We polish silicon wafers on one side at several plants, and our own workshop builds much of our process equipment. Wafers are now waxed onto ceramic carrier plates by hand; we want an automatic wafer wax mounting machine to do it.

1. It takes 150 mm wafers with one flat (SEMI M1, 0.7 mm thick) from standing 25-slot cassettes (SEMI E1, 4.76 mm pitch).
2. It mounts three wafers on each alumina plate, 360 mm across, 15 mm thick and 6 kg.
3. The recipe is fixed: liquid wax spun on at up to 3,000 rpm, the film baked, the waxed face laid on a plate at up to 180 °C and pressed evenly at 0.6 bar or more, then the plate cooled.
4. One polisher load is four plates. Operators must bring and take a whole load without lifting it.
5. Plate handling must be rated for 20 kg.
6. With doors shut and everything in running position, it stays within 2.6 m wide, 3.0 m deep and 2.3 m high. It weighs at most 1,300 kg and can be rolled into place.
7. It stands in a cleanroom, with filtered air over the wafers. Solvent vapour goes to our two 38 mm exhaust hoses.
8. Supplies are 400 V three-phase with neutral at 25 A, air at 6 bar, and cooling water.
9. Nobody may reach moving parts; openings used during running follow ISO 13855. No wafer or plate may fall if power or air fails.
10. Operators change the wax filter without tools.
11. We need 10 machines a year, at about €130,000 each for parts and labour.
12. Our workshop builds machinery from bar, plate and sheet. It can't weld and then machine a frame of this size, and any special tooling must pay for itself within ten machines.

# The design

**What the recipe asks in newtons**

A 150 mm wafer has 17,450 mm² of face without its flat's segment, so 0.6 bar is 1,050 N. I design for 0.7 bar: 0.07 × 17,450 = 1,220 N. Three wafers on a 360 mm plate sit 100 mm off its centre, so the force is always eccentric. The other hard load is 20 kg on the plate handler, 196 N at full reach.

Four plates weigh 24 kg before anything holds them. A load therefore moves in a four-level rack that slides between a trolley and a port in the machine.

**Fitting two trolleys into three metres**

A plain rectangular body 2,620 mm deep with 650 mm trolleys in front would need 3,270 mm. I make the plan a T: a tower 800 wide and 1,050 deep holds the wafer stations, and the wide rear body holds the plates. The trolleys dock in the notches beside the tower and add no depth.

The frame is slotted 6063 profile, 40 × 40 and 40 × 80, sawn, drilled and tapped in jigs. A welded steel frame would need machined seats that the workshop can't cut. Precision comes instead from 15 mm 6061 decks and from plates screwed to them.

**Three wafer stations, one arm**

Cassette, spinner and baker could each have their own transfer. I use one arm on a post that lifts and turns. From the post, the cassette is 485 mm away and the chuck 486, so turning 29° takes a wafer from one to the other. The baker, at 686 mm, needs an extra 150 mm air slide. The post's lift and the shuttle on top are the same bought ball-screw axis, which saves cost against a cleanroom robot.

Between two wafers there is 4.76 − 0.7 = 4.06 mm. The blade is 2 mm thick, glued from three laser-cut stainless sheets; the middle one carries the vacuum channels. Its two 4 × 40 slots hold about 19 N at 0.6 bar vacuum, against a 28 g wafer.

**Spinning wax without drinking it**

A 200 W servo drives the hollow spindle directly at 3,000 rpm. Vacuum enters between two dry-running lip seals on an 18 mm land. Their speed is π × 0.018 × 50 = 2.8 m/s, against 20 allowed. The land is hardened and ground 420 stainless. A rubber dam round the spindle hole and a raised exhaust pipe keep wax in the bowl, which drains to a bottle.

A laser sensor finds the flat and the offset, so that the wafer lands between the baker's four coned pins. Three 250 W emitters heat it from 49 mm below.

**Turning over without touching the wax**

The waxed face is up. A suction cup on a 125 mm arm takes the wafer from below and swings it over the plate, waxed face down. Arm and wafer weigh under 1 kg, so they need about 1 N m at most; the worm gearbox gives 5 and holds by itself.

The wafer's edge swings up to 1,015 + 200 = 1,215 mm above the floor. The press head therefore rises 200 mm in all, which puts its lowest point, the air bag, at 1,221. A cross axis also takes it 180 mm to either side, to be wiped from a door.

**Pressing evenly, 100 mm off centre**

A rigid pad would copy every error of alignment into the wax. A silicone air bag presses instead. Its wall stands 4 mm outside the wafer's edge, so that its floor is flat to a radius of 76 mm; with the wall over the edge, the rounded corner would take the wafer's last 3 mm. At 0.7 bar the bag pushes back with 0.07 × π × 79² = 1,370 N. Behind it a 63 mm cylinder with a 16 mm through rod gives 2,916 mm² × 0.6 N/mm² = 1,750 N, so it stays run out while the bag works.

On the rotary table alone, 1,750 N at 100 mm would be a 175 N m tilting moment. An air-locked support stands under the platen, 92 mm from the table's axis. Even at 1,870 N, for high line pressure, it carries 1,870 × 100 / 92 = 2,030 N of its 3,000. It stands over a 40 × 80 sill, and drops 4 mm before the table turns.

Above, the force acts 260 mm in front of the beam's middle, a torque of about 360 N m with the bag at 0.7 bar, and 490 if the cylinder's 1,870 N ever came through. Two 40 × 80 bars, tied by a 15 mm web and end cheeks, take it to two columns. The bag evens out the remaining tilt.

**Moving plates between five places**

The handler serves two ports, a preheating platen, a water-cooled one and the rotary table. A robot rated for 20 kg would take a large share of the price. Three straight axes on size 20 rails and 20 mm screws do the work and share most parts.

- Traverse: the ports are 1,540 mm apart. At 300 mm/s a 20 mm lead turns at 900 rpm; a 5 mm lead would need 3,600, more than the motor's 3,000. The thrust is 360 N for an estimated 100 kg, rated load included.
- Lift: about 68 kg hangs on it, rated load included, 670 N. With 5 mm lead that is, before losses, 0.53 N m of the servo's 1.27. With 20 mm lead it would be 2.1, too much.
- Reach: 644 mm of working travel.

The fork is 304 stainless, 20 mm thick, with two 25 mm tines that enter grooves in the platens. Taken at tine section throughout, it sags 196 × 486³ / (3 × 193,000 × 33,300) = 1.2 mm at the plate's centre. Aluminium would sag 3.2 mm, and the grooves leave little room for thicker tines. Tapered pins on fork and platens centre the plate; in the port racks it lies in a pocket with 3 mm of play all round.

**Heat where it belongs**

Each hot platen is 6061 on a 3 kW mica heater. Under it lies a 15 mm PPS-GF40 disc, good for 240 °C; the heater's thermostat opens at 200. The rotating heater's leads pass through the table's bore, which limits it to one turn.

**Ten a year, from bar, plate and sheet**

Apart from the sawn bars, most made parts are flat: laser-cut, then drilled or milled, with folds in covers, collars, trays, cabinet walls and a few angles. Even the 32 rack ledges per machine, 320 a year, are routed from acetal, because an injection mould wouldn't pay. Apart from drilling jigs, special tooling comes down to a simple two-part mould for the air bag and formers for the spun head and bowl.

**Cables, assembly and service**

Leads lie in trays in the base and rise through grommets or the tower deck's openings. Energy chains serve traverse, lift and press head; the shuttle's cable rises inside the arm's post. Electrics sit in a closed steel cabinet on one side of the base, air units on the other.

The rear frame comes first, then panels, plate handler and stations. The tower frame is joined on, and its deck, built up aside, is lowered in. Beam, press, side walls, doors and roof follow. Ten side doors and a front window give access. The wax filter is a plug-in capsule under a toggle clamp; 1 bar on its two 8 mm spigots lifts it with only 10 N.

**Check against the brief**

The model that follows doesn't have the stronger castors asked for below yet; they hold up its release.

- Wafers, cassette, three to a plate: met by the layout. The blade has only about 1 mm free on each side in the cassette, so its sag and level are to be tested.
- 3,000 rpm: met by the drive's rating; balance to be tested.
- 180 °C, baking and cooling: provided for; times and evenness to be tested.
- Pressure: 0.7 bar, met over the whole wafer, as the bag's floor is flat to 76 mm and the wafer ends at 75. Evenness over the last 3 mm is to be tested. The head lift is rated for 1,430 N, which bears the bag's 1,370; the cylinder's full 1,750 N would exceed its continuous thrust. The bag leaves it only 4%, though the head's weight helps, so the lift's reserve and the setting of the bag's relief valve are to be worked out before release.
- Four plates without lifting: met, as the rack slides from trolley to port at one height, 900 mm.
- 20 kg: motors met. Fork and base together should sag about 1.6 mm, to be tested.
- Size: met, 2,330 × 2,700 × 2,060 mm over handles, rear fittings and stack light, of 2,600 × 3,000 × 2,300 allowed.
- Mass: estimated at 1.0 to 1.1 t, to be weighed. Eight 200 kg castors carry it, provided that the floor lets them share the load. On an uneven floor three may bear it all, at the brief's limit 1,300 / 3 = 433 kg each. That is over twice their rating, so rolling into place misses the brief. Castors for 500 kg must replace them; how these fit under the frame is to be worked out.
- Filtered air: the wafers at cassette, spinner and baker span 385 × 370 mm and lie under one fan filter unit's opening, 450 square. Over the middle of the tower's front it would miss most of the cassette and all of the baker, so the unit stands 100 mm toward the cassette and as far back as the next one allows, where its opening ends 6 mm past the baker's wafer. The press lies under the front edge of another's. Cleanliness is to be measured at all four.
- Exhaust: bowl and baker have one 38 mm connection each, with a flow switch. That these catch all the solvent vapour isn't shown yet; what escapes into the chamber must be measured before release.
- Supplies: 9,750 W is 14 A if balanced; the load on each phase is to be measured. Air and cooling water connect at the back.
- Guarding: doors are locked, and light curtains guard the ports. The base's covers, behind which the wafer lift moves, have no switches. Any screwdriver would turn a slotted lock, so their quarter-turn locks have a triangular insert, and its key stays with the fitters. An estimated 46 ms stop gives 2,000 × 0.046 = 92 mm, so the 100 mm minimum applies. At the ports fork and plate stay 110 behind the beams, though the reach axis could run 160 mm further. Its driver therefore monitors speed and position safely, and the safety controller lifts that limit only while the traverse stands at the rotary table. Set 2 mm past the ports' working place, it stops the fork within 2 + 200 × 0.03 = 8 mm, which leaves 102. The limit and the stopping time are to be tested.
- Nothing falls: brakes hold the three screw lifts, check valves the press and chuck, and a vacuum reservoir the wafers. How long the vacuum lasts is to be tested.
- Filter without tools: met.
- Ten a year within the workshop's limits: met by the choice of processes, but the air bag's mould and the spinning formers are still to be costed against ten machines. Sawn profile ends and folded sheet still need deburring by hand.
- Price: not costed; parts and labour have still to be added up against the €130,000. Repeated bought axes, no robots, jigged profile and flat parts serve it.

design.py (build123d, millimetres) builds the pieces and their assembly, and ends with product, the parts list, where each made piece names the folder of its shop programs. Its other words: bodies: what moves as one, the first standing still; joins: how the copies of a body hold; joints: a tree, each at 0 in the pose drawn; stops: copies that meet at the end of a range; loops: pins that close a linkage; couples: gears, screws, belts and cables; cables: drawn only; order: each copy with the way it comes from, and how far; show: about six seconds of the product at work; yearly: how many are made in a year; spec: the ratings, loads, sizes and flows of such a product; drives: what moves each axis; tools: tool points with their payload. Part 1 of 8:

FILE: design.py
"""Automatic wafer wax mounting machine: three 150 mm wafers on a 360 mm ceramic plate."""

import math
from collections import defaultdict, namedtuple
from contextlib import contextmanager
from functools import cache, partial
from itertools import count

from build123d import *


# ---------------------------------------------------------------- sizes

# Slotted profiles: size, slot opening, lip, half the cavity, floor's distance from the middle, half the floor,
# corner radius, joint screw, its length, key hole, slot nut's width, thickness and neck
Series = namedtuple("Series", "size slot lip cavity floor flat corner screw screw_length key nut_width nut_thick nut_neck")
S40 = Series(40, 8.2, 4.3, 10, 7.8, 5.7, 2, 8, 25, 7, 13.5, 6.4, 2.5)
S30 = Series(30, 6.2, 2.2, 7.5, 6, 4.4, 2, 6, 20, 5.5, 11, 4.5, 1.5)
S20 = Series(20, 6.2, 1.8, 5.5, 3.9, 2.8, 1.5, 5, 16, 4.5, 9, 2.8, 1.3)
PITCH = {3: 0.5, 4: 0.7, 5: 0.8, 6: 1, 8: 1.25, 10: 1.5, 12: 1.75, 16: 2}
CORE = {3: 2.5, 4: 3.3, 5: 4.2, 6: 5, 8: 6.8, 10: 8.5, 12: 10.2, 16: 14}
CLEAR = {3: 3.4, 4: 4.5, 5: 5.5, 6: 6.6, 8: 9, 10: 11}
SPOT = {4: 8.5, 5: 9.5, 6: 11, 8: 15}  # counterbores for ISO 4762 heads
SEAT_PRESS, SEAT_SLIDE = 0.02, 0.02  # N7 and H7, for a bearing's outer ring in aluminium
WASHER, WASHER_T = {6: (6.4, 12), 8: (8.4, 16)}, 1.6  # ISO 7089, under the heads that bear on plastics

# Frame
POST = S40.size
TOWER_X, TOWER_Y = 400, 1050  # half the tower's width; its depth
BODY_X, BODY_Y = 1130, 2620  # half the rear body's width; the back
FRAME_Z, ROOF_Z = 100, 1790
BOTTOM_Z, WAIST_Z, TOP_Z = FRAME_Z + POST, 725, ROOF_Z - POST / 2  # middles of the rails
FASCIA_BAR_Z, LINTEL_Z, SILL_Z = 1491, 1340, 845
TALL_SLOTS = [z + step for z in (BOTTOM_Z, WAIST_Z) for step in (-POST / 2, POST / 2)]
LOWER = (BOTTOM_Z + POST, WAIST_Z - POST)  # the opening for the covers
UPPER = (WAIST_Z + POST, ROOF_Z - POST)  # the opening for doors and panes
FRONT = 2 * (TOWER_X - POST)  # clear spans between the posts
TOWER_SIDE = TOWER_Y - 2 * POST
WING = BODY_X - TOWER_X - POST
BODY_SIDE = BODY_Y - TOWER_Y - 2 * POST
BACK = 2 * (BODY_X - POST)
BACK_BAY = (BACK - 2 * POST) / 3
TOWER_MULLION = 230  # along the wall, from its front end
SIDE_MULLIONS = (500, 1330)
BACK_MULLIONS = (BACK_BAY + POST / 2, BACK - BACK_BAY - POST / 2)
STILE_SHIFT = 30  # from the mullion above, so that a key reaches the joint screw of each
SIDE_STILE, BACK_STILES = SIDE_MULLIONS[1] - STILE_SHIFT, (BACK_MULLIONS[0] - STILE_SHIFT, BACK_MULLIONS[1] + STILE_SHIFT)
BRACKET_WALL, BRACKET_HOLE = 6, 24  # corner brackets, where a rail opposite hides the key holes
TOWER_BEARERS = (108, 500, 925)  # y
INNER_BEARER, OUTER_BEARER, PRESS_SILL_Y = 430, 830, 1120
DECK_T = 15
DECK_Z = WAIST_Z + DECK_T
DECK_HOLE, CABLE_HOLE = 36, 21  # for grommets
DECK_EARTHS, FRAME_EARTH_Y = {"tower": (250, 300), "station": (700, 1640), "handler": (700, 2050)}, 2400
ROOF_EARTHS, TABLE_EARTH, TRAY_EARTH, LID_EARTH = [(300, 900), (330, 1160)], (190, 800), (-135, 45), (-440, 20)
DECK_GAP, INFILL_T, INFILL_LAP = (1660, 2030), 3, 16  # between the station deck and the handler deck
INFILL_SCREWS = [[(s * x, y) for s in (1, -1) for x in (380, 600, 1000)] for y in (DECK_GAP[0] - INFILL_LAP / 2, DECK_GAP[1] + INFILL_LAP / 2)]
PANE_T, PANE_LAP, GASKET_LIP = 5, 4, 4
SLOTTED = 4

# The base's floor, and the cable trays on it
FLOOR_Z, FLOOR_T = BOTTOM_Z + POST, 2
FLOOR_X, FLOOR_Y = (POST + 2 - BODY_X, OUTER_BEARER + 15), (1100, 2570)  # it ends at the cabinet, whose fan draws from below
CABLE_TRAY_W, CABLE_TRAY_H, CABLE_TRAY_T, TIE_SLOT, TIE_PITCH = 200, 22, 1.5, (25, 7), (200, 140)
SIDE_TRAY_X, CROSS_TRAY_X, CROSS_TRAYS = FLOOR_X[1] - CABLE_TRAY_W / 2, FLOOR_X[1] - CABLE_TRAY_W - 2, (1230, 1435, 1843)
SIDE_TRAY_Y = [CROSS_TRAYS[0] - CABLE_TRAY_W / 2 + length for length in (0, 2 * CROSS_TRAY_X)]
TOWER_TRAY_Y = (50, SIDE_TRAY_Y[0] - 2)
SIDE_TRAY_SCREWS, FLOOR_BEARERS = (SIDE_TRAY_Y[0] + 30, SIDE_TRAY_Y[1] - 30), TOWER_BEARERS[::2]

# Doors and covers
DOOR_GAP = 3
DOOR_H = UPPER[1] - UPPER[0] - 2 * DOOR_GAP
TOWER_DOOR, WIDE_DOOR, REAR_DOOR = 355, 474, 390
WINDOW_W, WINDOW_H = FRONT - 2 * DOOR_GAP, 700
DOOR_HINGES, WINDOW_HINGES = 610, 470  # between the two hinges
HINGE_L, HINGE_T, HINGE_R, HINGE_SCREWS, HINGE_LUG, HINGE_OPEN = 60, 5, 6, 36, 5, 90
HANDLE_SCREWS, HANDLE_SEAT, CATCH_T = 100, 10.5, 14
STAY_L, STAY_STROKE, STAY_RISE = 685, 300, 11  # the window's gas spring, behind its right stile: between the balls when run out, stroke, and the balls above their seats
STAY_X, STAY_TOP, STAY_FOOT, STAY_T = 312, (55, 1260), (74, 794), 3  # the balls' seats; y and z of the ball on the window and of that on the deck; their angles' sheet
STAY_DECK_SCREWS, STAY_STILE_SCREWS = [(-22, 0), (-37, 0)], [((WINDOW_W - POST) / 2 - STAY_X, s * 15) for s in (1, -1)]
COVER_T, COVER_R, COVER_RIM, COVER_FOOT, COVER_LIP = 1.5, 1.5, 13, 19, 9
COVER_PLAY = 1.6
COVER_H = LOWER[1] - LOWER[0] - COVER_PLAY / 2
LOCK_H, LOCK_D, LOCK_FLATS, PULL_H, PULL_CUT = 478, 19, 16, 395, (76, 26)
COVERS = {  # width, and where the locks and pulls are
    "front": (FRONT - 2 * S30.size - COVER_PLAY, (-155, 155)),
    "tower": (TOWER_SIDE - COVER_PLAY, (-197, 197)),
    "wing": (WING - COVER_PLAY, (-150, 150)),
    "side": (SIDE_STILE - POST / 2 - COVER_PLAY, (-200, 200)),
    "narrow": (BODY_SIDE - SIDE_STILE - POST / 2 - COVER_PLAY, (0,)),
    "back": (BACK_BAY + 2 * STILE_SHIFT - COVER_PLAY, (-150, 150)),
}
FRONT_PLATE, FRONT_PLATE_H = (226, 305), 215
COVER_STOP_X = 45

# The two screwed plates at the back that take the plant's supplies; x, y and diameter about their middles
SERVICE, SERVICE_T, SERVICE_AT = (720, 569), 2, ((BACK - BACK_BAY + STILE_SHIFT) / 2, sum(LOWER) / 2)
SERVICE_SCREWS = [(x, s * (LOWER[1] - LOWER[0] + POST) / 2) for x in (-320, 0, 320) for s in (1, -1)]
MAINS_HOLES, MAINS_EARTH, MAINS_BOX = [(0, -60, 25.5), (0, 60, 22.3)], (30, 0), (120, 220, 110)  # inlet and isolator
MAINS_CABLE = 12  # five cores of 4 mm2, for the 25 A of the main breaker
MAINS_BOX_SCREWS = [(x, y) for x in (-52, 52) for y in (-102, 102)]
LOUVRE, LOUVRES_AT, LOUVRE_PITCH, LOUVRES = (70, 6), (-212, 140), (80, 14), (2, 12)  # slots that let the cabinet's warm air out of the base
SERVICE_HOLES = [(245, -170, 14.5), (65, -170, 14.5), (15, -170, 14.5), (-135, -130, 40.5), (-235, -130, 40.5)]  # air, water in and out, the baker's and the bowl's exhaust

# Control fascia; places are x and height above the floor
FASCIA_T, FASCIA_Z = 2, (FASCIA_BAR_Z - POST / 2, UPPER[1] - 1)
SCREEN, SCREEN_AT, SCREEN_CUT = (241, 190), (-170, 1616), (227, 176)
CONTROLLERS = [(x, 1670) for x in (52, 127, 202)]
READOUT_AT = (277, 1668)
BUTTON_ROW, STOP_X, KEY_X = 1542, 270, 52
BUTTONS = {"orange": [(102, 1596), (202, 1596), (202, BUTTON_ROW)], "black": [(102, BUTTON_ROW)], "green": [(152, BUTTON_ROW)]}
BUTTON_HOLE = 22.3
BOX_Z, BOX_DEPTH, CHEEK_T = (FASCIA_BAR_Z + POST / 2, UPPER[1]), 120, 15
CHEEK_X = FRONT / 2 - CHEEK_T / 2
CHEEK_SCREWS = (1535, 1685)
BATTEN, BATTEN_SCREWS, BATTEN_HANGERS = (660, 30, 15), (-300, 0, 300), (-200, 200)  # behind the fascia's three top screws
BATTEN_Z = UPPER[1] - BATTEN[2] / 2

# Roof
ROOF_T, ROOF_SEAM = 3, 1830
FAN, FAN_H, COLLAR_H, COLLAR_T, COLLAR_WEB, COLLAR_FLANGE, COLLAR_SCREWS = 550, 108, 66, 1.5, 267, 20, 300
FANS = [(-100, 706, 0), (660, 1405, 0), (0, 1282, -90)]  # x, y, turn; the first covers the wafers at cassette, spinner and baker
FEET = [(245, POST / 2), (330, TOWER_Y + POST / 2), (975, TOWER_Y + POST / 2), (975, BODY_Y - POST / 2)]  # the right half
JOINING_PLATES, JOINING_T, BUMPER_Z = (400, 1660), 6, 1730
WING_BUMPERS = (425, 1040)  # x, on the wings' waist rails
JOINING_SCREWS = [(x, y) for x in (-POST / 2, POST / 2) for y in (-25, 25)]
FOOT_BLOCK, FOOT_SCREWS, FOOT_AT, CASTOR_AT = (200, 40, 25), 170, 50, -35

# Racks and trolleys
PORT_X, PORT_Y, SLIDE_Z = 770, 1062, 900  # the rack's middle and front; the height that it slides at
RACK_W, RACK_D, RACK_H, SHELF_PITCH, SKID_H = 560, 530, 375, 87, 25
RACK_BARS = [S20.size / 2 + k * SHELF_PITCH for k in range(4)] + [RACK_H - S20.size / 2]
LEDGE_W, LEDGE_T = 140, 15
LEDGE_SCREWS = [(RACK_W / 2 - 80, 10), (RACK_W / 2 - 10, 190), (RACK_W / 2 - 10, 350)]
LEDGE_STOP, SKID_SCREWS, RACK_HANDLES = (178, 150), (60, RACK_D - 60), 102
LEDGE_DISC, DISC_D, DISC_H = (204, 140), 64, 12  # the low stops on a spare rack's flat ledges
POCKET_Y, POCKET_PLAY, POCKET_H = 290, 3, 3  # the ledges' seat for a plate; it keeps plate and fork 110 behind the light curtain
LEAD_IN, LEAD_IN_L = 6, 25  # under the skids' ends, and in the guides' mouths
ARMATURE, ARMATURE_Z = (20, 30, 7), 32  # on the rack's right rear post
TROLLEY, TROLLEY_Z, TROLLEY_Y = 650, (110, SILL_Z + POST / 2), TOWER_Y - 652
PORT_LEG = TROLLEY_Z[1] - DECK_Z
TROLLEY_SPAN, TROLLEY_AWAY = TROLLEY - 2 * POST, 1200
TROLLEY_CROSS, TROLLEY_RACK_Y, TROLLEY_GRIPS, GRIP_SCREWS = (90, 540), 47, 165, 220
RUNNER, RUNNER_FLOOR, RUNNER_GRIP = (29, (POST + 1, TROLLEY_RACK_Y + RACK_D + 6), 30), 18, 6.5  # under the spare rack
GUIDE_H, GUIDE_WALL, GUIDE_IN, GUIDE_SIDE = SLIDE_Z - TROLLEY_Z[1], 8, 264, RACK_W / 2 + 1
GUIDE_SCREW_X = TROLLEY / 2 - POST / 2
TROLLEY_GUIDE, TROLLEY_GUIDE_Y, TROLLEY_GUIDE_SCREWS, STOP_T, STOP_Z = 598, 30, (60, 560), 22, 20
FLAP_T, SHOULDER_L = 15, 16  # the docking block, and the screw that it turns on
PORT_GUIDE, PORT_GUIDE_SCREWS, PORT_GUIDE_Y, RACK_TRAVEL = 590, (18, 480), TOWER_Y + 2, 575
RACK_SWITCH = (GUIDE_IN + 20, PORT_Y + RACK_D + ARMATURE[2] - PORT_GUIDE_Y)  # the lock's face on a port guide
SWITCH_SCREWS, SWITCH_FOOT = [(-12, 32), (12, 32)], 6
SLEEVE_D, SLEEVE_L, TONGUE_W, TONGUE_T, TONGUE_SCREWS, DOCK_Y = 20, 40, 80, 10, 120, 1105  # the trolley's tongue, and the lock's face that it meets
DOCK_GATE = TONGUE_W + SLEEVE_D + 0.6
GUARD_POST_X, GUARD_POSTS, GUARD_END = 301, (53, 320), 513  # on the inner port guide, ahead of where a plate passes
GUARD_H = LINTEL_Z - POST / 2 - SLIDE_Z - GUIDE_WALL
GUARD_SCREWS = (40, GUARD_H - 40)
CURTAIN, CURTAIN_BEAMS, CURTAIN_SCREWS = (30, GUARD_H - 4, 14), 6, (-185, 185)  # a light curtain on each port's two posts; its beams lie 6 behind their front faces
CURTAIN_Z = SLIDE_Z + GUIDE_WALL + GUARD_H / 2
APRON_T, APRON_SCREWS = 2, (-300, 0, 300)  # shuts a port under its light curtain

# The work
WAFER_D, WAFER_T, WAFER_FLAT, PLATE_D, PLATE_T, WAFER_RING = 150, 0.7, 57.5, 360, 15, 100  # the wafer to SEMI M1
PIN_D, CONE_D, CENTRING_PLAY = 12, 5.6, 0.3  # tapered pins centre a plate at each hand-over, and cones a wafer in the baker
PIN_R, CONE_R = (PLATE_D + PIN_D) / 2 + CENTRING_PLAY, (WAFER_D + CONE_D) / 2 + CENTRING_PLAY
CASSETTE, CASSETTE_SLOTS, SLOT_PITCH, FIRST_SLOT = (178, 152, 143), 25, 4.76, 14.54  # to SEMI E1, standing on its H-bar
CASSETTE_MOUTH, CASSETTE_TEETH, SLOT_H, H_BAR = 70, 68, 2.6, (30, 8)  # mouth and teeth from the wafers' centre
OVERTRAVEL = 8  # of the wafer shuttle, the plate traverse and the fork's reach, between the last working place and the stop

# Bought ball screw axes, along y from the far end to the motor's: width, slider's length, stroke between the stops, lead,
# the screws' thread, their places in the floor and in the slider, and whether the servo stands in line
Linear = namedtuple("Linear", "width slider stroke lead m floor holes in_line")
AXIS_H, AXIS_END_H, AXIS_ENDS, AXIS_FLOOR, AXIS_SCREW_Z, AXIS_STUB, SLIDER_TOP = 33, 38, (12, 25), 6, 19, 28, 43
BELT_CENTRES, PULLEY_D, PULLEY_Z, BELL_L = 62.5, 27.5, 13.5, 62
GUIDED_FOOT, WIDE_SLIDER = ([(s * 23, t * y) for s in (1, -1) for t in (1, -1)] for y in (22, 35))

# Wafer stations, one behind the other on the tower's middle
SPIN_Y, BAKE_Y, FLIP_ARM = 630, 850, 125
FLIP_Y, FLIP_Z = BAKE_Y + FLIP_ARM, 1015
PRESS_Y = FLIP_Y + FLIP_ARM
LEG_D, LEG_TAP, SPINNER_LEG, LONG_LEG, STAGE_LEG = 25, 23, 230, 206, 146
TABLE_X, TABLE_Y, TABLE_T = 240, (742, 1003), 20
SPINNER_Y, SPINNER_WING = (420, 756), (-320, 600)  # the spinner's table, a step above the baker's, and the corner of its wing for the cassette
TABLE_Z, SPINNER_Z = (DECK_Z + length + TABLE_T for length in (LONG_LEG, SPINNER_LEG))
TABLE_LEGS = [(x, y) for x in (-222, 222) for y in (785, 975)]
SPINNER_LEGS, SPINNER_HOSES = [(205, 445), (222, 700), (-255, 625), (-255, 725)], (215, 540)
DECK_SLOTS, DECK_SLOT_Y, DECK_SLOT_PITCH, DECK_SLOT_W = (190, 190, 190, 158, 116), 160, 61, 12  # their lengths; the clean air leaves downward by them

# Wafer arm: its post rises and turns in the deck ring. About the post, with y along the arm
RING_AT, RING_D, RING_BORE, RING_T = (-235, 205), 190, 90, 8
MAST_D, MAST_Z, MAST_PLATE_T = 50, (460, 814), 12
MAST_BORE, MAST_SCREW_R, MAST_WINDOW, MAST_WINDOWS = 26, 19, 20, (495, 790)  # the hoses' way in front, and the cables' behind
PICKER_RANGE, PICKER_Z, TURN_RANGE = (-4, 256), 420, (-3, 33)  # the lift under the deck reaches 5 over the last slot; its slider's height
SHELF_T, LIFT_PLATE_Y, SHELF_SCREWS, HANGER, HANGER_SCREWS = 15, 70, (-35, 35), (100, 20, 220), (-32, 32)
SHUTTLE_Y, SHUTTLE_Z = -27, MAST_Z[1] + MAST_PLATE_T  # the axis's front end and underside
SHUTTLE = Linear(60, 60, PICKER_RANGE[1] - PICKER_RANGE[0], 10, 5, [(x, y) for x in (-13, 13) for y in (100, 188)], GUIDED_FOOT, False)  # wafer lift and shuttle alike
SHUTTLE_RANGE = (-OVERTRAVEL, SHUTTLE.stroke - OVERTRAVEL)
THROTTLE, THROTTLE_Z, THROTTLE_SCREWS = (24, 12, 50), 24, [(-7, 0, 34), (7, 0, 34)]  # on the axis's front end
RISER, RISER_H, RISER_T = 30, 48, 8
BLADE_Y, BLADE_STROKE, CASSETTE_REACH = 330, 150, 485  # the wafer's centre on the blade drawn back, and in the cassette
CASSETTE_AT = (RING_AT[0], RING_AT[1] + CASSETTE_REACH)
BAKE_TURN, BAKE_REACH = 20, math.dist(RING_AT, (0, BAKE_Y))
LIFT_STROKE, GUIDED_BODY, GUIDED_TOP = 50, 88, 101  # the chuck's guided cylinder: body and overall length, drawn in
GUIDED_PLATE = [(0, -12), (0, 12)]
AIR_SLIDE, AIR_SLIDE_AT, AIR_TABLE, AIR_CAP = (30, 200, 21), (-30, -20), 40, 5  # carries the arm; its front end from the riser; its table's and its end caps' length
AIR_SLIDE_SCREWS, AIR_TABLE_SCREWS, AIR_SLIDE_PORTS = [(0, 33), (0, 71)], [(x, y) for x in (-11, 11) for y in (-12, 12)], [(-15, 6, 6), (-15, 17, 6)]
ARM_W, ARM_T, WING_T, ARM_END, ARM_PORT_Z = 24, 25, 5, -85, 6  # the arm stays outside the cassette: it ends 85 in front of the wafer's centre
BLADE_SKIN, BLADE_CORE, BLADE_TINE, BLADE_TIP, BLADE_WAY = 0.5, 1, (21, 33), 55, 4  # three sheets, 2 thick in all, for the 4 between two wafers
BLADE_SCREWS, BLADE_PORT, BLADE_SEAL = [(x, y) for x in (-7, 7) for y in (-93, -119)], (0, -106), (4, 1.5)  # about the wafer's centre; the O-ring's bore and cord
ALIGNER, ALIGNER_AT, STAND_T, STAND_X, STAND_SCREWS = (44, 20, 50), (-51, SPIN_Y + 51, 1082), 15, (-137, -97), (-127, -107)  # over the edge of a wafer on the raised chuck
BOWL_R, BOWL_H, BOWL_RIM, BOWL_T, RING_H = 105, 47, 122, 1, 6
SPLASH_BORE, DRAIN_D, DRAIN_L, STUB_D, STUB_L, STANDPIPE = WAFER_D + 14, 12, 25, 38, 40, 12
WASTE_Y, WASTE_DROP, WASTE_OUT, WASTE_SCREWS = 700, 95, 62, [(-30, 0), (30, 0)]  # the bottle under the left waist rail
RING_SCREW_R, CHUCK_LIFT_X, CHUCK_GUIDE_X = 116, -160, 160
CARRIER_T, CARRIER_X = 15, 195
CARRIER_Z = SPINNER_Z - TABLE_T - GUIDED_TOP  # its top
SPINDLE_H, SPINDLE_PORT, CHUCK_FOOT, CHUCK_TOP, SEAL_SEATS = 134, 63, 142, 163, (52, 67)  # above the carrier
PRELOAD_GAP, SPINDLE_CAP_T = 0.6, 2  # the preload spring is 1.1 high when free
SPINDLE_SEATS = (41, SPINDLE_H - PRELOAD_GAP - 9)
SEAL_LAND, PORT_SPOT, PORT_FACE = 80, 12, 24  # where the spindle's ground land ends; the vacuum port's spot face, and its distance from the axis
NEST_Z, NEST_T, NEST_X, NEST_Y = SPINNER_Z + SLEEVE_L, 15, (-325, -145), (616, 775)  # a wafer passes under it to the baker
NEST_FEET = [(x, y) for x in (-275, -205) for y in (630, 740)]
BRIDGE_AT, BRIDGE_POST, BRIDGE_SPAN, BRIDGE_Z, POST_SCREWS = (100, 445), 25, 76, 1280, (-6.5, 6.5)
BRIDGE_X, BRIDGE_Y, BRIDGE_FEET = (45, 170), (425, 505), [(100, 434), (161, 434), (54, 496), (161, 496)]
PUMP, PUMP_SCREWS, PUMP_GLASS, PUMP_GLASS_PITCH = (48, 30, 190), [(-14, 0), (14, 0)], (10, 36), 64  # hangs between the posts
DRIP_X, DRIP_Y, DRIP_T, DRIP_FEET = (135, 230), (560, 765), 25, [(215, 580), (215, 740), (150, 740)]
NOZZLE_ARM, NOZZLE_Z, NOZZLE_PARKED = 150, 1100, 45
NOZZLE_AT = (NOZZLE_ARM * math.cos(math.radians(NOZZLE_PARKED)), SPIN_Y - NOZZLE_ARM * math.sin(math.radians(NOZZLE_PARKED)))
BAKE_Z, EMITTER_PITCH, EMITTER_H, TRAY_T, BAKE_PIN_X = FLIP_Z - 6, 61, 14, 3, 41  # the emitters lie in a well, 49 under the wafer
WELL, BAKER_STUB, TRAY_SCREWS = ((-160, 110), 180), (-135, -20), [(x, y) for x in (-168, 118) for y in (-55, 55)]
CUP_DROP, CUP_STROKE, FLIP_ARM_W, FLIP_ARM_T, FLIP_RANGE = 25, 5, 14, 6, (-3, 181)  # at 181 the sprung cup gives 2 as it lays the wafer down
FLIP_GEAR_X, FLIP_BEARING_X, FLIP_SHAFT_D = 172, -165, 15
FLIP_MOTOR, INDEX_MOTOR = (-28, -19), 95  # from their gearboxes' outputs
FLIP_GEAR_SCREWS = [(x, y) for x in (-17, 17) for y in (-20, 20)]

# The wax filter on the deck, and the toggle clamp that holds it in its socket: y from the filter's axis, z from the clamp's foot
FILTER_AT, FILTER_D, FILTER_H, SOCKET_H = (-95, 152), 32, 85, 12
CLAMP_BLOCK, CLAMP_BLOCK_SCREWS = (40, (24, 84), 60), [(0, 38), (0, 70)]
CLAMP_FOOT_T, CLAMP_SCREWS = 3, [(x, y) for x in (-13, 13) for y in (33, 51)]
ARM_PIN, LEVER_PIN, KNEE_PIN, LINK_PIN, CLAMP_EYE = (35, 24), (36, 40), (49, 27), (64, 14), 10  # shut, the knee lies 0.7 past centre
# What stands on the deck is screwed, piped and wired from below: its place, screws and leads
DECK_UNITS = {"socket": (FILTER_AT, [(0, -10), (0, 10)], [(-7, 0), (7, 0)]),
              "valve": ((-62, 283), [(0, -30), (0, 30)], [(0, -14), (0, 14), (0, 0)]),
              "sensor": ((-135, 138), [(-10, 0), (10, 0)], [(0, 0)])}
SHUT_OFF, LEAK_SENSOR = (28, 75, 50), (30, 20, 25)

# Plate stations
INDEX_Y, SIDE_STATION = PRESS_Y + WAFER_RING, (285, 1460)
PLATEN_D, PLATEN_T, HEATER_T, INSULATOR_T = 370, 40, 4, 15
STACK_Z = DECK_Z + LONG_LEG
PLATEN_Z = STACK_Z + INSULATOR_T + HEATER_T + PLATEN_T
TINE_X, TINE_W, GROOVE_W, GROOVE_H, LUG_R = 60, 25, 32, 34, 9
PLATEN_SCREWS = [(140, 0), (0, 140), (-140, 0), (0, -140)]
STATION_LEGS = [(x, y) for x in (-80, 80) for y in (-80, 80)]
STAGE_LEGS = [(x, y) for x in (-52, 52) for y in (-52, 52)]
STAGE_SCREWS = [(x, y) for x in (-32, 32) for y in (-32, 32)]

# Press
PRESS_STROKE, PRESS_Z, PRESS_PLATE_T = 10, 1205, 20
HEAD_Z = 1133  # the head disc's top, run out
ROD_D, ROD_OUT, ROD_THREAD, ROD_PITCH, ROD_END = 16, 8, 12, 1.25, 22  # the piston rod, its shoulder's distance from the cylinder when drawn in, and its thread: ISO 21287, bore 63
CYLINDER_W, CYLINDER_H, CYLINDER_GROOVES, ROD_TOP, FITTING_H = 77, 59, 4, 23, 42  # the hollow rod ends 23 over the cylinder
ROD_SINK = HEAD_Z - (PRESS_Z - CYLINDER_H - ROD_OUT - PRESS_STROKE)  # the rod's shoulder, under the disc's top
HEAD_D, HEAD_T, CONE_TOP, CONE_RIM, CONE_H, CONE_T = 250, 28, 270, 340, 75, 1.5
HOLDER_H, BAG_D, BAG_T, CLAMP_T, BAG_SCREW_R = 68, 210, 2, 10, 98
BAG_FLANGE, BAG_SQUEEZE, AIR_SEAL = 184, 0.2, (26, 2)  # the O-ring's bore and cord
BAG_R = WAFER_D / 2 + 4  # the middle of the bag's wall; inside its rounded corner the floor is flat to 1 past the wafer's edge
BAG_H = HEAD_Z - HEAD_T - CONE_T - HOLDER_H - (PLATEN_Z + PLATE_T + WAFER_T)
HEAD_SCREWS = [(x, y) for x in (-35, 35) for y in (-35, 35)]
GUIDE_D, BUSH_SCREW_R = 20, 21.5
CYLINDER_SCREWS = [(x, y) for x in (-28.25, 28.25) for y in (-28.25, 28.25)]  # ISO 21287, bore 63
ANVIL_Y, ANVIL_D, ANVIL_DROP, ANVIL_RESERVE = 1108, 50, 4, 4  # over the press sill, 8 from the press's axis; its stroke under and beyond the insulator's face

# The beam behind the head: a cross axis on it carries the carriage, and that the head's lift, whose slider stands while its body moves
BEAM_X = INNER_BEARER - POST / 2
PORTAL_X, PORTAL_Y, PORTAL_CHEEK_T = BEAM_X - POST / 2, 1235, 15
BEAM_Y, BEAM_Z, WEB_T = 1360, (1180, 1340), 15
BEAM_SLOTS = [BEAM_Z[0] + POST / 2 + k * POST for k in range(4)]
WEB_SCREWS = [(x, z) for x in (-330, -150, 150) for z in BEAM_SLOTS[::3]] + [(330, BEAM_SLOTS[0])]
CHEEK_COLUMN_SCREWS = [(PORTAL_Y + s * POST / 2, z) for s in (1, -1) for z in BEAM_SLOTS[::3]]
CROSS_Z, CROSS_TRAVEL, HEAD_RANGE, HEAD_AXIS_Z = 1295, 180, (-5, 195), 1146
CROSS = Linear(86, 100, 2 * CROSS_TRAVEL, 5, 6, [(x, y) for x in (-23, 23) for y in (42, 152, 332, 442)], WIDE_SLIDER, True)
HEAD_LIFT = Linear(86, 100, HEAD_RANGE[1] - HEAD_RANGE[0], 5, 6, [(x, y) for x in (-23, 23) for y in (112, 176)], WIDE_SLIDER, False)
CARRIAGE_W, CARRIAGE_T, RAM_D, RAM_H = 100, 20, 60, 110
WEB_Y = BEAM_Y - POST / 2 - WEB_T
CARRIAGE_Y = WEB_Y - SLIDER_TOP - CARRIAGE_T
HEAD_AXIS_Y = CARRIAGE_Y - SLIDER_TOP
LINK_PITCH, LINK_W, LINK_H, LINK_BEND, LINK_BRACKET, LINK_SCREWS = 20, 38, 16, 28, 30, [(-24, 0), (-14, 0)]  # the carriage's energy chain
CHAIN_Y, CHAIN_SHELF_T, CHAIN_SHELF_X, CHAIN_SHELF_SCREWS = 1310, 3, (-380, 200), (-340, 160)
FIXED_LINKS, TOWED_LINKS, LINKS_END, LOOP_X = 13, 7, -60, 40  # the links that never bend, where they end, and the loop's centre
TOW_Z, TOW_T, TOW_SCREWS = BEAM_Z[1] + CHAIN_SHELF_T + LINK_H + 2 * LINK_BEND, 6, (-72, -58)

# Ball screw drives: x along the screw from its fixed shoulder, z up from the base
SCREW_Z, SCREW_SIDE, BLOCK_FOOT, BLOCK_SCREWS = 40, 52, 28, 41
THRUST_W, CAP_NIP = 15.9, 0.2  # a 3202 bearing stands this far out of its seat, so that the cap clamps it
FIXED_X, MOTOR_X, BLOCK_T = CAP_NIP - THRUST_W, -82, 14
CAP_SCREWS = [(y, z) for y in (-17, 17) for z in (-17, 17)]
FLOATING_W, CIRCLIP_D, CIRCLIP_SLOT = 9, 14.3, 1.1  # the 6002 bearing at the far end, and the groove to DIN 471 behind it
# A nut block: its length, and its ear's thread, screws and spring pins
Ear = namedtuple("Ear", "length m screws pins")
LONG_EAR, SHORT_EAR, EAR_T, EAR_PIN = Ear(60, 8, [(-21, 78), (21, 78)], [(-21, 63), (21, 63)]), Ear(30, 6, [(0, 61), (0, 76)], []), 16, 10
SERVO_SCREW_R = 35  # 60 mm servo flange: pilot 50, bolt circle 70
RAIL_H, RAIL_PITCH, SLIDE_T, BUFFER_D = 30, 60, 20, 25  # profile rail size 20
CARRIAGE_HOLES = [(x, y) for x in (-18, 18) for y in (-16, 16)]
# An axis: lead, thread length, stroke, the slide's two ends and the nut block's middle with the nut nearest the motor,
# the rails' distances from the screw, their start and length, and the carriages' places from the slide's first end
Drive = namedtuple("Drive", "lead thread stroke slide nut rails rail_start rail_length carriages ear")
TRAVERSE = Drive(20, 1670, 2 * (PORT_X + OVERTRAVEL), (10, 270), 75, (105, 425), 0, 1840, (40, 220), LONG_EAR)
LIFT = Drive(5, 500, 400, (-90, 110), 65, (105, 285), -100, 620, (40, 160), LONG_EAR)
REACH = Drive(20, 724, 660, (-128, 52), 37, (118, 198), -135, 860, (40, 140), SHORT_EAR)
HANDLER_X, HANDLER_LIFT = -140, 0
TRAVERSE_AT = (-TRAVERSE.stroke / 2 - TRAVERSE.slide[0], 2505)
COLUMN_X, COLUMN_Y, COLUMN_H, COLUMN_T = 150, (2065, 2445), 680, 20
LIFT_AT = (2395, 1330)  # y and z of the lift screw's shoulder
GUSSET, GUSSET_Y, GUSSET_T = (88, 420), (2200, 2345), 15
COLUMN_SCREWS, GUSSET_FOOT_SCREWS, GUSSET_BACK_SCREWS = (2140, 2270, 2435), (30, 70), (120, 380)
BRACKET_SCREWS, BRACKET_TOP_SCREWS, BRACKET_T = (900, 1005), (-110, 0), 20
FORK_BASE_Z, FORK_BASE_T, FORK_BASE_GRIP, FORK_BASE_THREAD = 842, 30, 20, 18
REACH_AT = (-158, 2390)  # x from the fork's middle, and y of the reach screw's shoulder
CARRY_Y, FORK_T, PAD_T, TINE_TIP = INDEX_Y + REACH.stroke - 2 * OVERTRAVEL, 20, 3, 186
FORK_SCREWS = [(x, y) for x in (-12, 12) for y in (2347, 2432)]
FORK_PADS = [(x, CARRY_Y + y) for x in (-TINE_X, TINE_X) for y in (-110, 110)]
FORK_PINS = [(x, CARRY_Y + s * math.sqrt(PIN_R ** 2 - TINE_X ** 2)) for x in (-TINE_X, TINE_X) for s in (1, -1)]
PLATE_SENSOR = (-78, 1690)

# Energy chains: where their ends lie, x from the fork's middle on what moves
CHAIN_D, CHAIN_AXIS, CHAIN_END, CHAIN_SCREWS = 18, 10.5, 30, [(0, 30), (0, 42)]
TRAVERSE_CHAIN, TRAVERSE_CHAIN_L = ((150, 1843), (120, 2023)), 808  # the fixed end and the moving one; its two straight runs together
LIFT_CHAIN_Y, LIFT_CHAIN_Z, FORK_BASE_EDGE = 2468, 1100, 68
INFILL_HOLES = [(200, TRAVERSE_CHAIN[0][1]), (-1020, 1990), (PORT_X, 1700), (-PORT_X, 1700)]

# Panels in the base, seen from outside: x along them, y up from PANEL_Z
PANEL, PANEL_T, PANEL_Y, PANEL_Z = (1100, 490), 4, 1750, 232
PANEL_SCREWS = [(x, z - PANEL_Z) for x in (-520, 0, 520) for z in (WAIST_Z - POST / 2, WAIST_Z - 3 * POST / 2)]
CABINET_X, CABINET_Y, CABINET_D, CABINET_T, CABINET_RIM = 550, (-44, 450), 226, 2, 18  # the walls' outer faces; their depth, sheet and flanges
CABINET_SCREWS, CABINET_END_SCREWS = (-500, -170, 170, 500), (-150, 150)
VENT_CUT, VENT_AT = 125, (-140, 125)  # in each end wall: low in the front one for the filter fan, high in the rear one for the outlet
ENTRY, ENTRY_Y, ENTRY_X, ENTRY_GAP = (480, 20), -22, (-245, 290), MAINS_CABLE + 3  # slots in the backplate, where the cables come in
DIN_L, SHORT_DIN_L, DIN_END = 560, 340, 15  # the screws lie 15 from the ends
DIN_RAILS = [((-250, 330), DIN_L), ((-250, 130), DIN_L), ((375, 110), SHORT_DIN_L)]
DRIVERS_AT, DRIVER_SCREWS, DRIVER_D, PLUG_D = [(60 + 46 * k, 335) for k in range(8)], 150, 135, 45  # 91 are free in front of a driver, for its plugs and their cables
STEP_DRIVERS_AT, STEP_SCREWS = [(430 + 40 * k, 335) for k in range(3)], 110
RELAYS_AT, RELAY_SCREWS = [(65 + 55 * k, 100) for k in range(3)], 90
BOARD, BOARDS_AT, BOARD_T = (70, 50), [(290 + 85 * k, 212) for k in range(3)], 1.6
BOARD_TERMINALS = {"supply": (-20, -18.5), "driver": (20, 18.5), "brake": (15, -18.5)}  # the first pole of each
BOARD_SCREWS = [(x, y) for x in (-31, 31) for y in (-21, 21)]
DUCT_L, DUCT_SCREWS, PANEL_DUCT = 745, (20, 60, 725), (-500, 222)
DUCT_Y, DUCT_Z = 67, 800  # the front ducts' middle; the rear ducts' lower end
AIR_UNITS = {  # place, and distance of the two screws
    "regulator": ((-400, 260), 80), "dump": ((-300, 260), 60), "manifold": ((-150, 260), 190), "ejector": ((50, 260), 70), "reservoir": ((170, 260), 90), "tank": ((330, 220), 150)}

X, Y, Z = Vector(1, 0, 0), Vector(0, 1, 0), Vector(0, 0, 1)
LOW = (Align.CENTER, Align.CENTER, Align.MIN)
SIDES = (1, -1)

# ---------------------------------------------------------------- features that many pieces have


def block(x, y, z, mode=Mode.ADD):
    """A box. Each size is a pair of limits, or one length about the middle."""
    x, y, z = (sorted(v) if isinstance(v, tuple) else (-v / 2, v / 2) for v in (x, y, z))
    with Locations((x[0], y[0], z[0])):
        Box(x[1] - x[0], y[1] - y[0], z[1] - z[0], align=Align.MIN, mode=mode)


def rods(d, spots, way, length, mode=Mode.ADD):
    """Cylinders that start at the spots and run along way."""
    with Locations(*[Location(Plane(spot, z_dir=way)) for spot in spots]):
        Cylinder(d / 2, length, align=LOW, mode=mode)


def drill(d, spots, way, depth):
    rods(d, spots, way, depth, Mode.SUBTRACT)


def tap(m, spots, way, depth):
    """Blind tapped holes; the core hole is three pitches deeper."""
    drill(m, spots, way, depth)
    drill(CORE[m], spots, way, depth + 3 * PITCH[m])


def counterbore(m, spots, way, depth, sink, washer=False):
    drill(CLEAR[m], spots, way, depth)
    drill(WASHER[m][1] + 2 if washer else SPOT[m], spots, way, sink + WASHER_T * washer)


def slot_holes(m, spots, depth):
    """Clearance holes from z = 0 upward, slotted along x."""
    with BuildSketch() as slots:
        with Locations(*spots):
            SlotOverall(CLEAR[m] + SLOTTED, CLEAR[m])
    extrude(slots.sketch, amount=depth, dir=Z, mode=Mode.SUBTRACT)


def level(points, z=0):
    return [(x, y, z) for x, y in points]


def ring(radius, number, start=0):
    turns = [math.radians(start + 360 * k / number) for k in range(number)]
    return [(radius * math.cos(a), radius * math.sin(a)) for a in turns]


def moved(points, by):
    return [(x + by[0], y + by[1]) for x, y in points]


def outline(points, plane=Plane.XY):
    """A polygon; a third number rounds that corner."""
    with BuildSketch() as sketch:
        Polygon(*[p[:2] for p in points], align=None)
        for radius in {p[2] for p in points if len(p) > 2}:
            corners = [Vector(*p[:2]) for p in points if p[2:] == (radius,)]
            fillet([v for v in sketch.vertices() if any((Vector(v) - c).length < 1e-4 for c in corners)], radius)
    return plane * sketch.sketch


def slab(points, thickness, plane=Plane.XY, mode=Mode.ADD):
    extrude(outline(points, plane), amount=thickness, dir=plane.z_dir, mode=mode)


def oblong(x, y, radius=3):
    x, y = (sorted(v) if isinstance(v, tuple) else (-v / 2, v / 2) for v in (x, y))
    return [(x[0], y[0], radius), (x[1], y[0], radius), (x[1], y[1], radius), (x[0], y[1], radius)]


def both_sides(half):
    """The outline whose right half is given."""
    return half + [(-p[0], *p[1:]) for p in reversed(half)]


def turned(points, mode=Mode.ADD):
    """A body of revolution about z through (radius, z)."""
    revolve(outline(points, Plane.XZ), Axis.Z, mode=mode)


def folded(middle, t, radius):
    """The section of a sheet whose middle line runs through the points, with that inside radius at each bend."""
    points = [Vector(*p) for p in middle]
    ways = [(b - a).normalized() for a, b in zip(points, points[1:])]
    faces = []
    for side in SIDES:
        row = []
        for k, point in enumerate(points):
            before, after = ways[max(k - 1, 0)], ways[min(k, len(ways) - 1)]
            across = Z.cross(before + after).normalized()
            corner = point + across * (side * t / 2 / across.dot(Z.cross(after)))
            turn = side * before.cross(after).Z
            row.append((corner.X, corner.Y) + ((radius if turn > 0 else radius + t,) if abs(turn) > 1e-6 else ()))
        faces += row[::side]
    return faces


def threads(m, spots, way, depth, male=False, pitch=None):
    return [{"male": male, "d": m, "pitch": pitch or PITCH[m], "from": list(spot), "to": list(Vector(spot) + way * depth)} for spot in spots]


PIECES = {}


def piece(name, entry):
    """Enters the function below in the list of pieces."""
    def enter(make):
        PIECES[name] = entry
        make = cache(make)
        make.piece = name
        return make
    return enter


def made(name, material, finish, **more):
    return piece(name, {"folder": name.lower().replace(" ", "_"), "material": material, "finish": finish, **more})


def bought(name, sold_as, material, finish, grams, **more):
    return piece(name, {"bought": sold_as, "material": material, "finish": finish, "grams": grams, **more})


EXTRUDED = ("aluminium 6063-T6", "anodised aluminium")
MACHINED = ("aluminium 6061-T6", "anodised aluminium")
STAINLESS = ("stainless steel 304", "stainless steel")
POLISHED = ("stainless steel 304", "chrome")
GLAZING = ("acrylic", "clear")
CREAM_SHEET = ("steel DC01", "#e6e5d6 paint")
GREY_SHEET = ("aluminium 5052-H32", "#d9d9dc paint")
CREAM_PLASTIC = ("acetal (POM)", "#e9e4c8 plastic")
BLACK_PLASTIC = ("acetal (POM)", "black plastic")


# ---------------------------------------------------------------- slotted bars


def cores(series, cells):
    return [(0, (k - (cells - 1) / 2) * series.size) for k in range(cells)]


@cache
def bar_section(series, cells):
    """One square cell, or two along y, with a slot in the middle of each outer side."""
    s, half = series, series.size / 2
    slot = [(s.slot / 2, half + 1), (s.slot / 2, half - s.lip), (s.cavity, half - s.lip), (s.cavity, s.floor + s.cavity - s.flat), (s.flat, s.floor)]
    with BuildSketch() as section:
        RectangleRounded(s.size, cells * s.size, s.corner)
        for k, (x, y) in enumerate(cores(s, cells)):
            for turn in [90, 270] + [0] * (k == cells - 1) + [180] * (k == 0):
                with Locations(Location((x, y), turn)):
                    Polygon(*both_sides(slot), align=None, mode=Mode.SUBTRACT)
            with Locations((x, y)):
                Circle(CORE[s.screw] / 2, mode=Mode.SUBTRACT)
        if s is S40:
            with GridLocations(s.size - 10, cells * s.size - 10, 2, 2):
                Rectangle(5, 5, mode=Mode.SUBTRACT)
        if cells == 2:
            Polygon(*both_sides([(s.flat, s.floor - half), (s.flat + 5, s.floor - half + 5), (17, s.floor - half + 5), (17, half - s.floor - 5), (s.flat + 5, half - s.floor - 5), (s.flat, half - s.floor)]), align=None, mode=Mode.SUBTRACT)
    return section.sketch


def slotted(name, series, length, cells=1, ends=(0, 1), keys_x=(), keys_y=(), end_thread=None):
    """Enters a bar that runs along z. Its ends are tapped for joint screws; key holes reach the screws of other bars."""
    def enter(make):
        make = made(name, *EXTRUDED)(make)
        make.series, make.length, make.cells, make.ends = series, length, cells, ends
        make.keys_x, make.keys_y, make.end_thread = keys_x, keys_y, end_thread or series.screw
        return make
    return enter


def bar(spec):
    s, wide = spec.series, spec.cells * spec.series.size
    with BuildPart() as part:
        extrude(bar_section(s, spec.cells), amount=spec.length, dir=Z)
        for end in spec.ends:
            tap(spec.end_thread, level(cores(s, spec.cells), end * spec.length), -Z if end else Z, s.screw_length)
        if spec.keys_x:
            drill(s.key, [(-s.size / 2, y, z) for z in spec.keys_x for _, y in cores(s, spec.cells)], X, s.size)
        if spec.keys_y:
            drill(s.key, [(0, -wide / 2, z) for z in spec.keys_y], Y, wide)
    return part.part


def on_post(*heights):
    return [z - FRAME_Z for z in (*TALL_SLOTS, *heights, TOP_Z)]


TROLLEY_KEYS = (3 * POST / 2, TROLLEY_Z[1] - TROLLEY_Z[0] - POST / 2)


@slotted("Tower post", S40, ROOF_Z - FRAME_Z, ends=(), keys_x=on_post(FASCIA_BAR_Z), keys_y=on_post())
def make_tower_post():
    return bar(make_tower_post)


@slotted("Wing post", S40, ROOF_Z - FRAME_Z, ends=(), keys_x=on_post(SILL_Z, LINTEL_Z), keys_y=on_post())
def make_wing_post():
    """The posts behind the tower and at the back are the same bar."""
    return bar(make_wing_post)


@slotted("Cross rail", S40, FRONT)
def make_cross_rail():
    return bar(make_cross_rail)


@slotted("Tall cross rail", S40, FRONT, 2)
def make_tall_cross_rail():
    return bar(make_tall_cross_rail)

@slotted("Tower top rail", S40, TOWER_SIDE, keys_y=[TOWER_MULLION])
def make_tower_top_rail():
    return bar(make_tower_top_rail)


@slotted("Tower waist rail", S40, TOWER_SIDE, 2, keys_x=[y - POST for y in TOWER_BEARERS], keys_y=[TOWER_MULLION])
def make_tower_waist_rail():
    """The bottom rail is the same bar."""
    return bar(make_tower_waist_rail)


@slotted("Mullion", S40, UPPER[1] - UPPER[0])
def make_mullion():
    return bar(make_mullion)


@slotted("Stile", S40, LOWER[1] - LOWER[0])
def make_stile():
    return bar(make_stile)


@slotted("Wing top rail", S40, WING, keys_x=[INNER_BEARER - TOWER_X])
def make_wing_top_rail():
    """A port's sill and lintel are the same bar."""
    return bar(make_wing_top_rail)


@slotted("Wing tall rail", S40, WING, 2, keys_x=[INNER_BEARER - TOWER_X, OUTER_BEARER - TOWER_X])
def make_wing_tall_rail():
    return bar(make_wing_tall_rail)


@slotted("Side top rail", S40, BODY_SIDE, keys_y=SIDE_MULLIONS)
def make_side_top_rail():
    """The bearers of roof and floor are the same bar."""
    return bar(make_side_top_rail)


@slotted("Side tall rail", S40, BODY_SIDE, 2, keys_x=[PRESS_SILL_Y - TOWER_Y - POST], keys_y=(*SIDE_MULLIONS, SIDE_STILE))
def make_side_tall_rail():
    """The decks' bearers are the same bar."""
    return bar(make_side_tall_rail)


@slotted("Back top rail", S40, BACK, keys_x=[BACK / 2 + s * INNER_BEARER for s in SIDES], keys_y=BACK_MULLIONS)
def make_back_top_rail():
    return bar(make_back_top_rail)


@slotted("Back tall rail", S40, BACK, 2, keys_x=[BACK / 2 + s * x for s in SIDES for x in (INNER_BEARER, OUTER_BEARER)], keys_y=BACK_MULLIONS + BACK_STILES)
def make_back_tall_rail():
    return bar(make_back_tall_rail)


@slotted("Portal column", S40, BEAM_Z[1] - DECK_Z, 2, ends=(0,))
def make_portal_column():
    return bar(make_portal_column)


@slotted("Portal beam", S40, 2 * BEAM_X, 2)
def make_portal_beam():
    """Two make the beam; a third is the sill under the press."""
    return bar(make_portal_beam)


@slotted("Door stile", S30, DOOR_H, ends=(), keys_x=[S30.size / 2, DOOR_H - S30.size / 2])
def make_door_stile():
    return bar(make_door_stile)


@slotted("Tower door rail", S30, TOWER_DOOR - 2 * S30.size)
def make_tower_door_rail():
    return bar(make_tower_door_rail)


@slotted("Wide door rail", S30, WIDE_DOOR - 2 * S30.size)
def make_wide_door_rail():
    return bar(make_wide_door_rail)


@slotted("Rear door rail", S30, REAR_DOOR - 2 * S30.size)
def make_rear_door_rail():
    return bar(make_rear_door_rail)


@slotted("Window rail", S40, WINDOW_W, ends=(), keys_x=[POST / 2, WINDOW_W - POST / 2])
def make_window_rail():
    return bar(make_window_rail)


@slotted("Window stile", S40, WINDOW_H - 2 * POST)
def make_window_stile():
    return bar(make_window_stile)


@slotted("Rack post", S20, RACK_H, ends=(), keys_x=RACK_BARS, keys_y=RACK_BARS)
def make_rack_post():
    return bar(make_rack_post)


@slotted("Rack cross bar", S20, RACK_W - 2 * S20.size)
def make_rack_cross_bar():
    return bar(make_rack_cross_bar)


@slotted("Rack side bar", S20, RACK_D - 2 * S20.size)
def make_rack_side_bar():
    """The guards' posts are the same bar."""
    return bar(make_rack_side_bar)


@slotted("Trolley post", S40, TROLLEY_Z[1] - TROLLEY_Z[0], ends=(0,), end_thread=10, keys_x=TROLLEY_KEYS, keys_y=TROLLEY_KEYS)
def make_trolley_post():
    return bar(make_trolley_post)


@slotted("Trolley rail", S40, TROLLEY_SPAN)
def make_trolley_rail():
    return bar(make_trolley_rail)


@slotted("Trolley tall rail", S40, TROLLEY_SPAN, 2, keys_x=[y - POST for y in TROLLEY_CROSS])
def make_trolley_tall_rail():
    return bar(make_trolley_tall_rail)


# ---------------------------------------------------------------- panes

OPENINGS = {  # width, height (for the window, height, width) and the bars round it
    "Tower": (TOWER_MULLION - POST / 2, UPPER[1] - UPPER[0], S40),
    "Wing": (WING, UPPER[1] - LINTEL_Z - POST / 2, S40),
    "Side": (BODY_SIDE - SIDE_MULLIONS[1] - POST / 2, UPPER[1] - UPPER[0], S40),
    "Back": (BACK_BAY, UPPER[1] - UPPER[0], S40),
    "Tower door": (TOWER_DOOR - 2 * S30.size, DOOR_H - 2 * S30.size, S30),
    "Wide door": (WIDE_DOOR - 2 * S30.size, DOOR_H - 2 * S30.size, S30),
    "Rear door": (REAR_DOOR - 2 * S30.size, DOOR_H - 2 * S30.size, S30),
    "Window": (WINDOW_H - 2 * POST, WINDOW_W - 2 * POST, S40),
}


def pane(kind):
    """A pane for that opening; it reaches into the slots all round."""
    width, height, _ = OPENINGS[kind]
    with BuildPart() as part:
        slab(oblong(width + 2 * PANE_LAP, height + 2 * PANE_LAP, 6), PANE_T, Plane.XY.offset(-PANE_T / 2))
    return part.part


@made("Tower pane", *GLAZING)
def make_tower_pane():
    return pane("Tower")


@made("Wing pane", *GLAZING)
def make_wing_pane():
    return pane("Wing")


@made("Side pane", *GLAZING)
def make_side_pane():
    return pane("Side")


@made("Back pane", *GLAZING)
def make_back_pane():
    return pane("Back")


@made("Tower door pane", *GLAZING)
def make_tower_door_pane():
    return pane("Tower door")


@made("Wide door pane", *GLAZING)
def make_wide_door_pane():
    return pane("Wide door")


@made("Rear door pane", *GLAZING)
def make_rear_door_pane():
    return pane("Rear door")


@made("Window pane", *GLAZING)
def make_window_pane():
    return pane("Window")


def guard_sheet(limits, posts):
    with BuildPart() as part:
        slab(oblong(limits, (2, GUARD_H - 2)), PANE_T)
        drill(CLEAR[5], [(x, y, 0) for x in posts for y in GUARD_SCREWS], Z, PANE_T)
    return part.part


@made("Guard pane", *GLAZING)
def make_guard_pane():
    """Stands between the right rack and the cold station"""
    return guard_sheet((GUARD_POSTS[0] - S20.size / 2, GUARD_END), GUARD_POSTS)


@made("Heat shield", "aluminium 5052-H32", "bright aluminium")
def make_heat_shield():
    """Stands between the left rack and the preheat platen. Left bright, it takes up 10 W from a platen at 180 C and stays within 10 K of the air"""
    return guard_sheet((GUARD_POSTS[0] - S20.size / 2, GUARD_END), GUARD_POSTS)


@made("Sill apron", "aluminium 5052-H32", "dark grey paint")
def make_sill_apron():
    """Shuts the gaps over and under a port's sill, up to 7 under the rack. x runs outward from the port's middle, y is the height above the floor"""
    inner, outer, low, under = TOWER_X + 1 - PORT_X, BODY_X - POST - 1 - PORT_X, UPPER[0] - 5, TROLLEY_Z[1] - 1
    middle, top, guide, ear = GUIDE_IN - 8, SLIDE_Z + SKID_H - 7, GUIDE_IN + 56, SLIDE_Z + GUIDE_WALL
    with BuildPart() as part:
        slab([(inner, low, 3), (outer, low, 3), (outer, under, 3), (middle, under, 2), (middle, top, 3), (-middle, top, 3), (-middle, under, 2),
              (-guide, under, 2), (-guide, ear, 3), (inner + 11, ear, 3), (inner + 11, under, 2), (inner, under, 3)], APRON_T)
        slab(oblong(TONGUE_W + 4, TONGUE_T + 4, 2), APRON_T, Plane((0, SILL_Z - POST / 2 - SLEEVE_L - TONGUE_T / 2, 0)), Mode.SUBTRACT)  # for the trolley's tongue
        drill(CLEAR[6], [(x, SILL_Z, 0) for x in APRON_SCREWS], Z, APRON_T)
    return part.part


@made("Guard strip", *GLAZING)
def make_guard_strip():
    """Closes the slot between a rack and the inner wing post; about the guard post"""
    return guard_sheet((-S20.size / 2 - PANE_T, PORT_X - GUARD_POST_X - TOWER_X - 2), (0,))


def gasket(kind):
    """The strip round a pane's edge; it fills the slot's opening."""
    width, height, series = OPENINGS[kind]
    with BuildPart() as part:
        block(width + 2 * PANE_LAP + 2, height + 2 * PANE_LAP + 2, series.slot)
        block(width, height, 14)
        block(width - 2 * GASKET_LIP, height - 2 * GASKET_LIP, 14, Mode.SUBTRACT)
        block(width + 2 * PANE_LAP, height + 2 * PANE_LAP, PANE_T, Mode.SUBTRACT)
    return part.part


GASKETS = {kind: bought(f"{kind} gasket", f"glazing strip for slot {series.slot:.0f}, {2 * (width + height):.0f} long", "rubber EPDM", "#b9aebb plastic", round(0.12 * (width + height)))(partial(gasket, kind))
           for kind, (width, height, series) in OPENINGS.items()}


# ---------------------------------------------------------------- covers, fascia and roof

COVER_SET = COVER_T + COVER_R + 1  # the flanges stop short of the corners by this
COVER_SECTION = [(COVER_H - COVER_T / 2, -COVER_RIM), (COVER_H - COVER_T / 2, -COVER_T / 2), (COVER_T / 2, -COVER_T / 2), (COVER_T / 2, COVER_T / 2 - COVER_FOOT), (-COVER_LIP, COVER_T / 2 - COVER_FOOT)]


def cover(kind):
    """A lift-off pan. Its lip drops into the bottom rail's slot, and the locks' cams turn into the waist rail's."""
    width, locks = COVERS[kind]
    edge = (width - COVER_T) / 2
    with BuildPart() as part:
        slab(folded(COVER_SECTION, COVER_T, COVER_R), width - 2 * COVER_SET, Plane.YZ.offset(COVER_SET - width / 2))
        slab(folded(both_sides([(edge, -COVER_T / 2), (edge, -COVER_RIM)][::-1]), COVER_T, COVER_R), COVER_H - 2 * COVER_SET, Plane.XZ.offset(COVER_SET - COVER_H))
        with BuildSketch():
            with Locations(*[(x, LOCK_H) for x in locks]):
                Circle(LOCK_D / 2 + 0.1)
            with Locations((0, LOCK_H)):
                Rectangle(width, LOCK_FLATS + 0.2, mode=Mode.INTERSECT)
            with Locations(*[(x, PULL_H) for x in locks]):
                Rectangle(*PULL_CUT)
        extrude(amount=-COVER_T, mode=Mode.SUBTRACT)
    return part.part


@made("Front cover", *CREAM_SHEET)
def make_front_cover():
    return cover("front")


@made("Tower cover", *CREAM_SHEET)
def make_tower_cover():
    return cover("tower")


@made("Wing cover", *CREAM_SHEET)
def make_wing_cover():
    return cover("wing")


@made("Side cover", *CREAM_SHEET)
def make_side_cover():
    return cover("side")


@made("Narrow cover", *CREAM_SHEET)
def make_narrow_cover():
    return cover("narrow")


@made("Back cover", *CREAM_SHEET)
def make_back_cover():
    return cover("back")


def service_plate(holes, vented=False):
    with BuildPart() as part:
        slab(oblong(*SERVICE), SERVICE_T)
        drill(CLEAR[6], level(SERVICE_SCREWS), Z, SERVICE_T)
        for x, y, d in holes:
            drill(d, [(x, y, 0)], Z, SERVICE_T)
        if vented:
            with BuildSketch():
                with Locations(LOUVRES_AT), GridLocations(*LOUVRE_PITCH, *LOUVRES):
                    SlotOverall(*LOUVRE)
            extrude(amount=SERVICE_T, mode=Mode.SUBTRACT)
    return part.part


@made("Mains plate", *CREAM_SHEET)
def make_mains_plate():
    return service_plate([*MAINS_HOLES, (*MAINS_EARTH, CLEAR[5]), *[(*spot, CLEAR[4]) for spot in MAINS_BOX_SCREWS]], vented=True)


@made("Service plate", *CREAM_SHEET)
def make_service_plate():
    return service_plate(SERVICE_HOLES)


@made("Front plate", "aluminium 5052-H32", "#b4b5b4 paint")
def make_front_plate():
    with BuildPart() as part:
        slab(oblong(*FRONT_PLATE), 1)
    return part.part


JAMB = (S30.size, LOWER[1] - LOWER[0] - 1)
JAMB_SCREWS = (-200, 200)


@made("Front jamb", *MACHINED)
def make_front_jamb():
    """The strip beside the front cover; it is screwed edgewise to the post."""
    with BuildPart() as part:
        block(JAMB[0], JAMB[1], S30.size)
        counterbore(6, [(-JAMB[0] / 2, y, -5) for y in JAMB_SCREWS], X, JAMB[0], 11)
    return part.part


FASCIA_SCREWS = [(s * CHEEK_X, z) for s in SIDES for z in CHEEK_SCREWS]
FASCIA_TOP_SCREWS = [(x, BATTEN_Z) for x in BATTEN_SCREWS]
FASCIA_HINGE_HOLES = [(s * WINDOW_HINGES / 2 + t * HINGE_SCREWS / 2, FASCIA_BAR_Z) for s in SIDES for t in SIDES]
ROUND_CONTROLS = [(KEY_X, BUTTON_ROW), (STOP_X, BUTTON_ROW), *[spot for spots in BUTTONS.values() for spot in spots]]
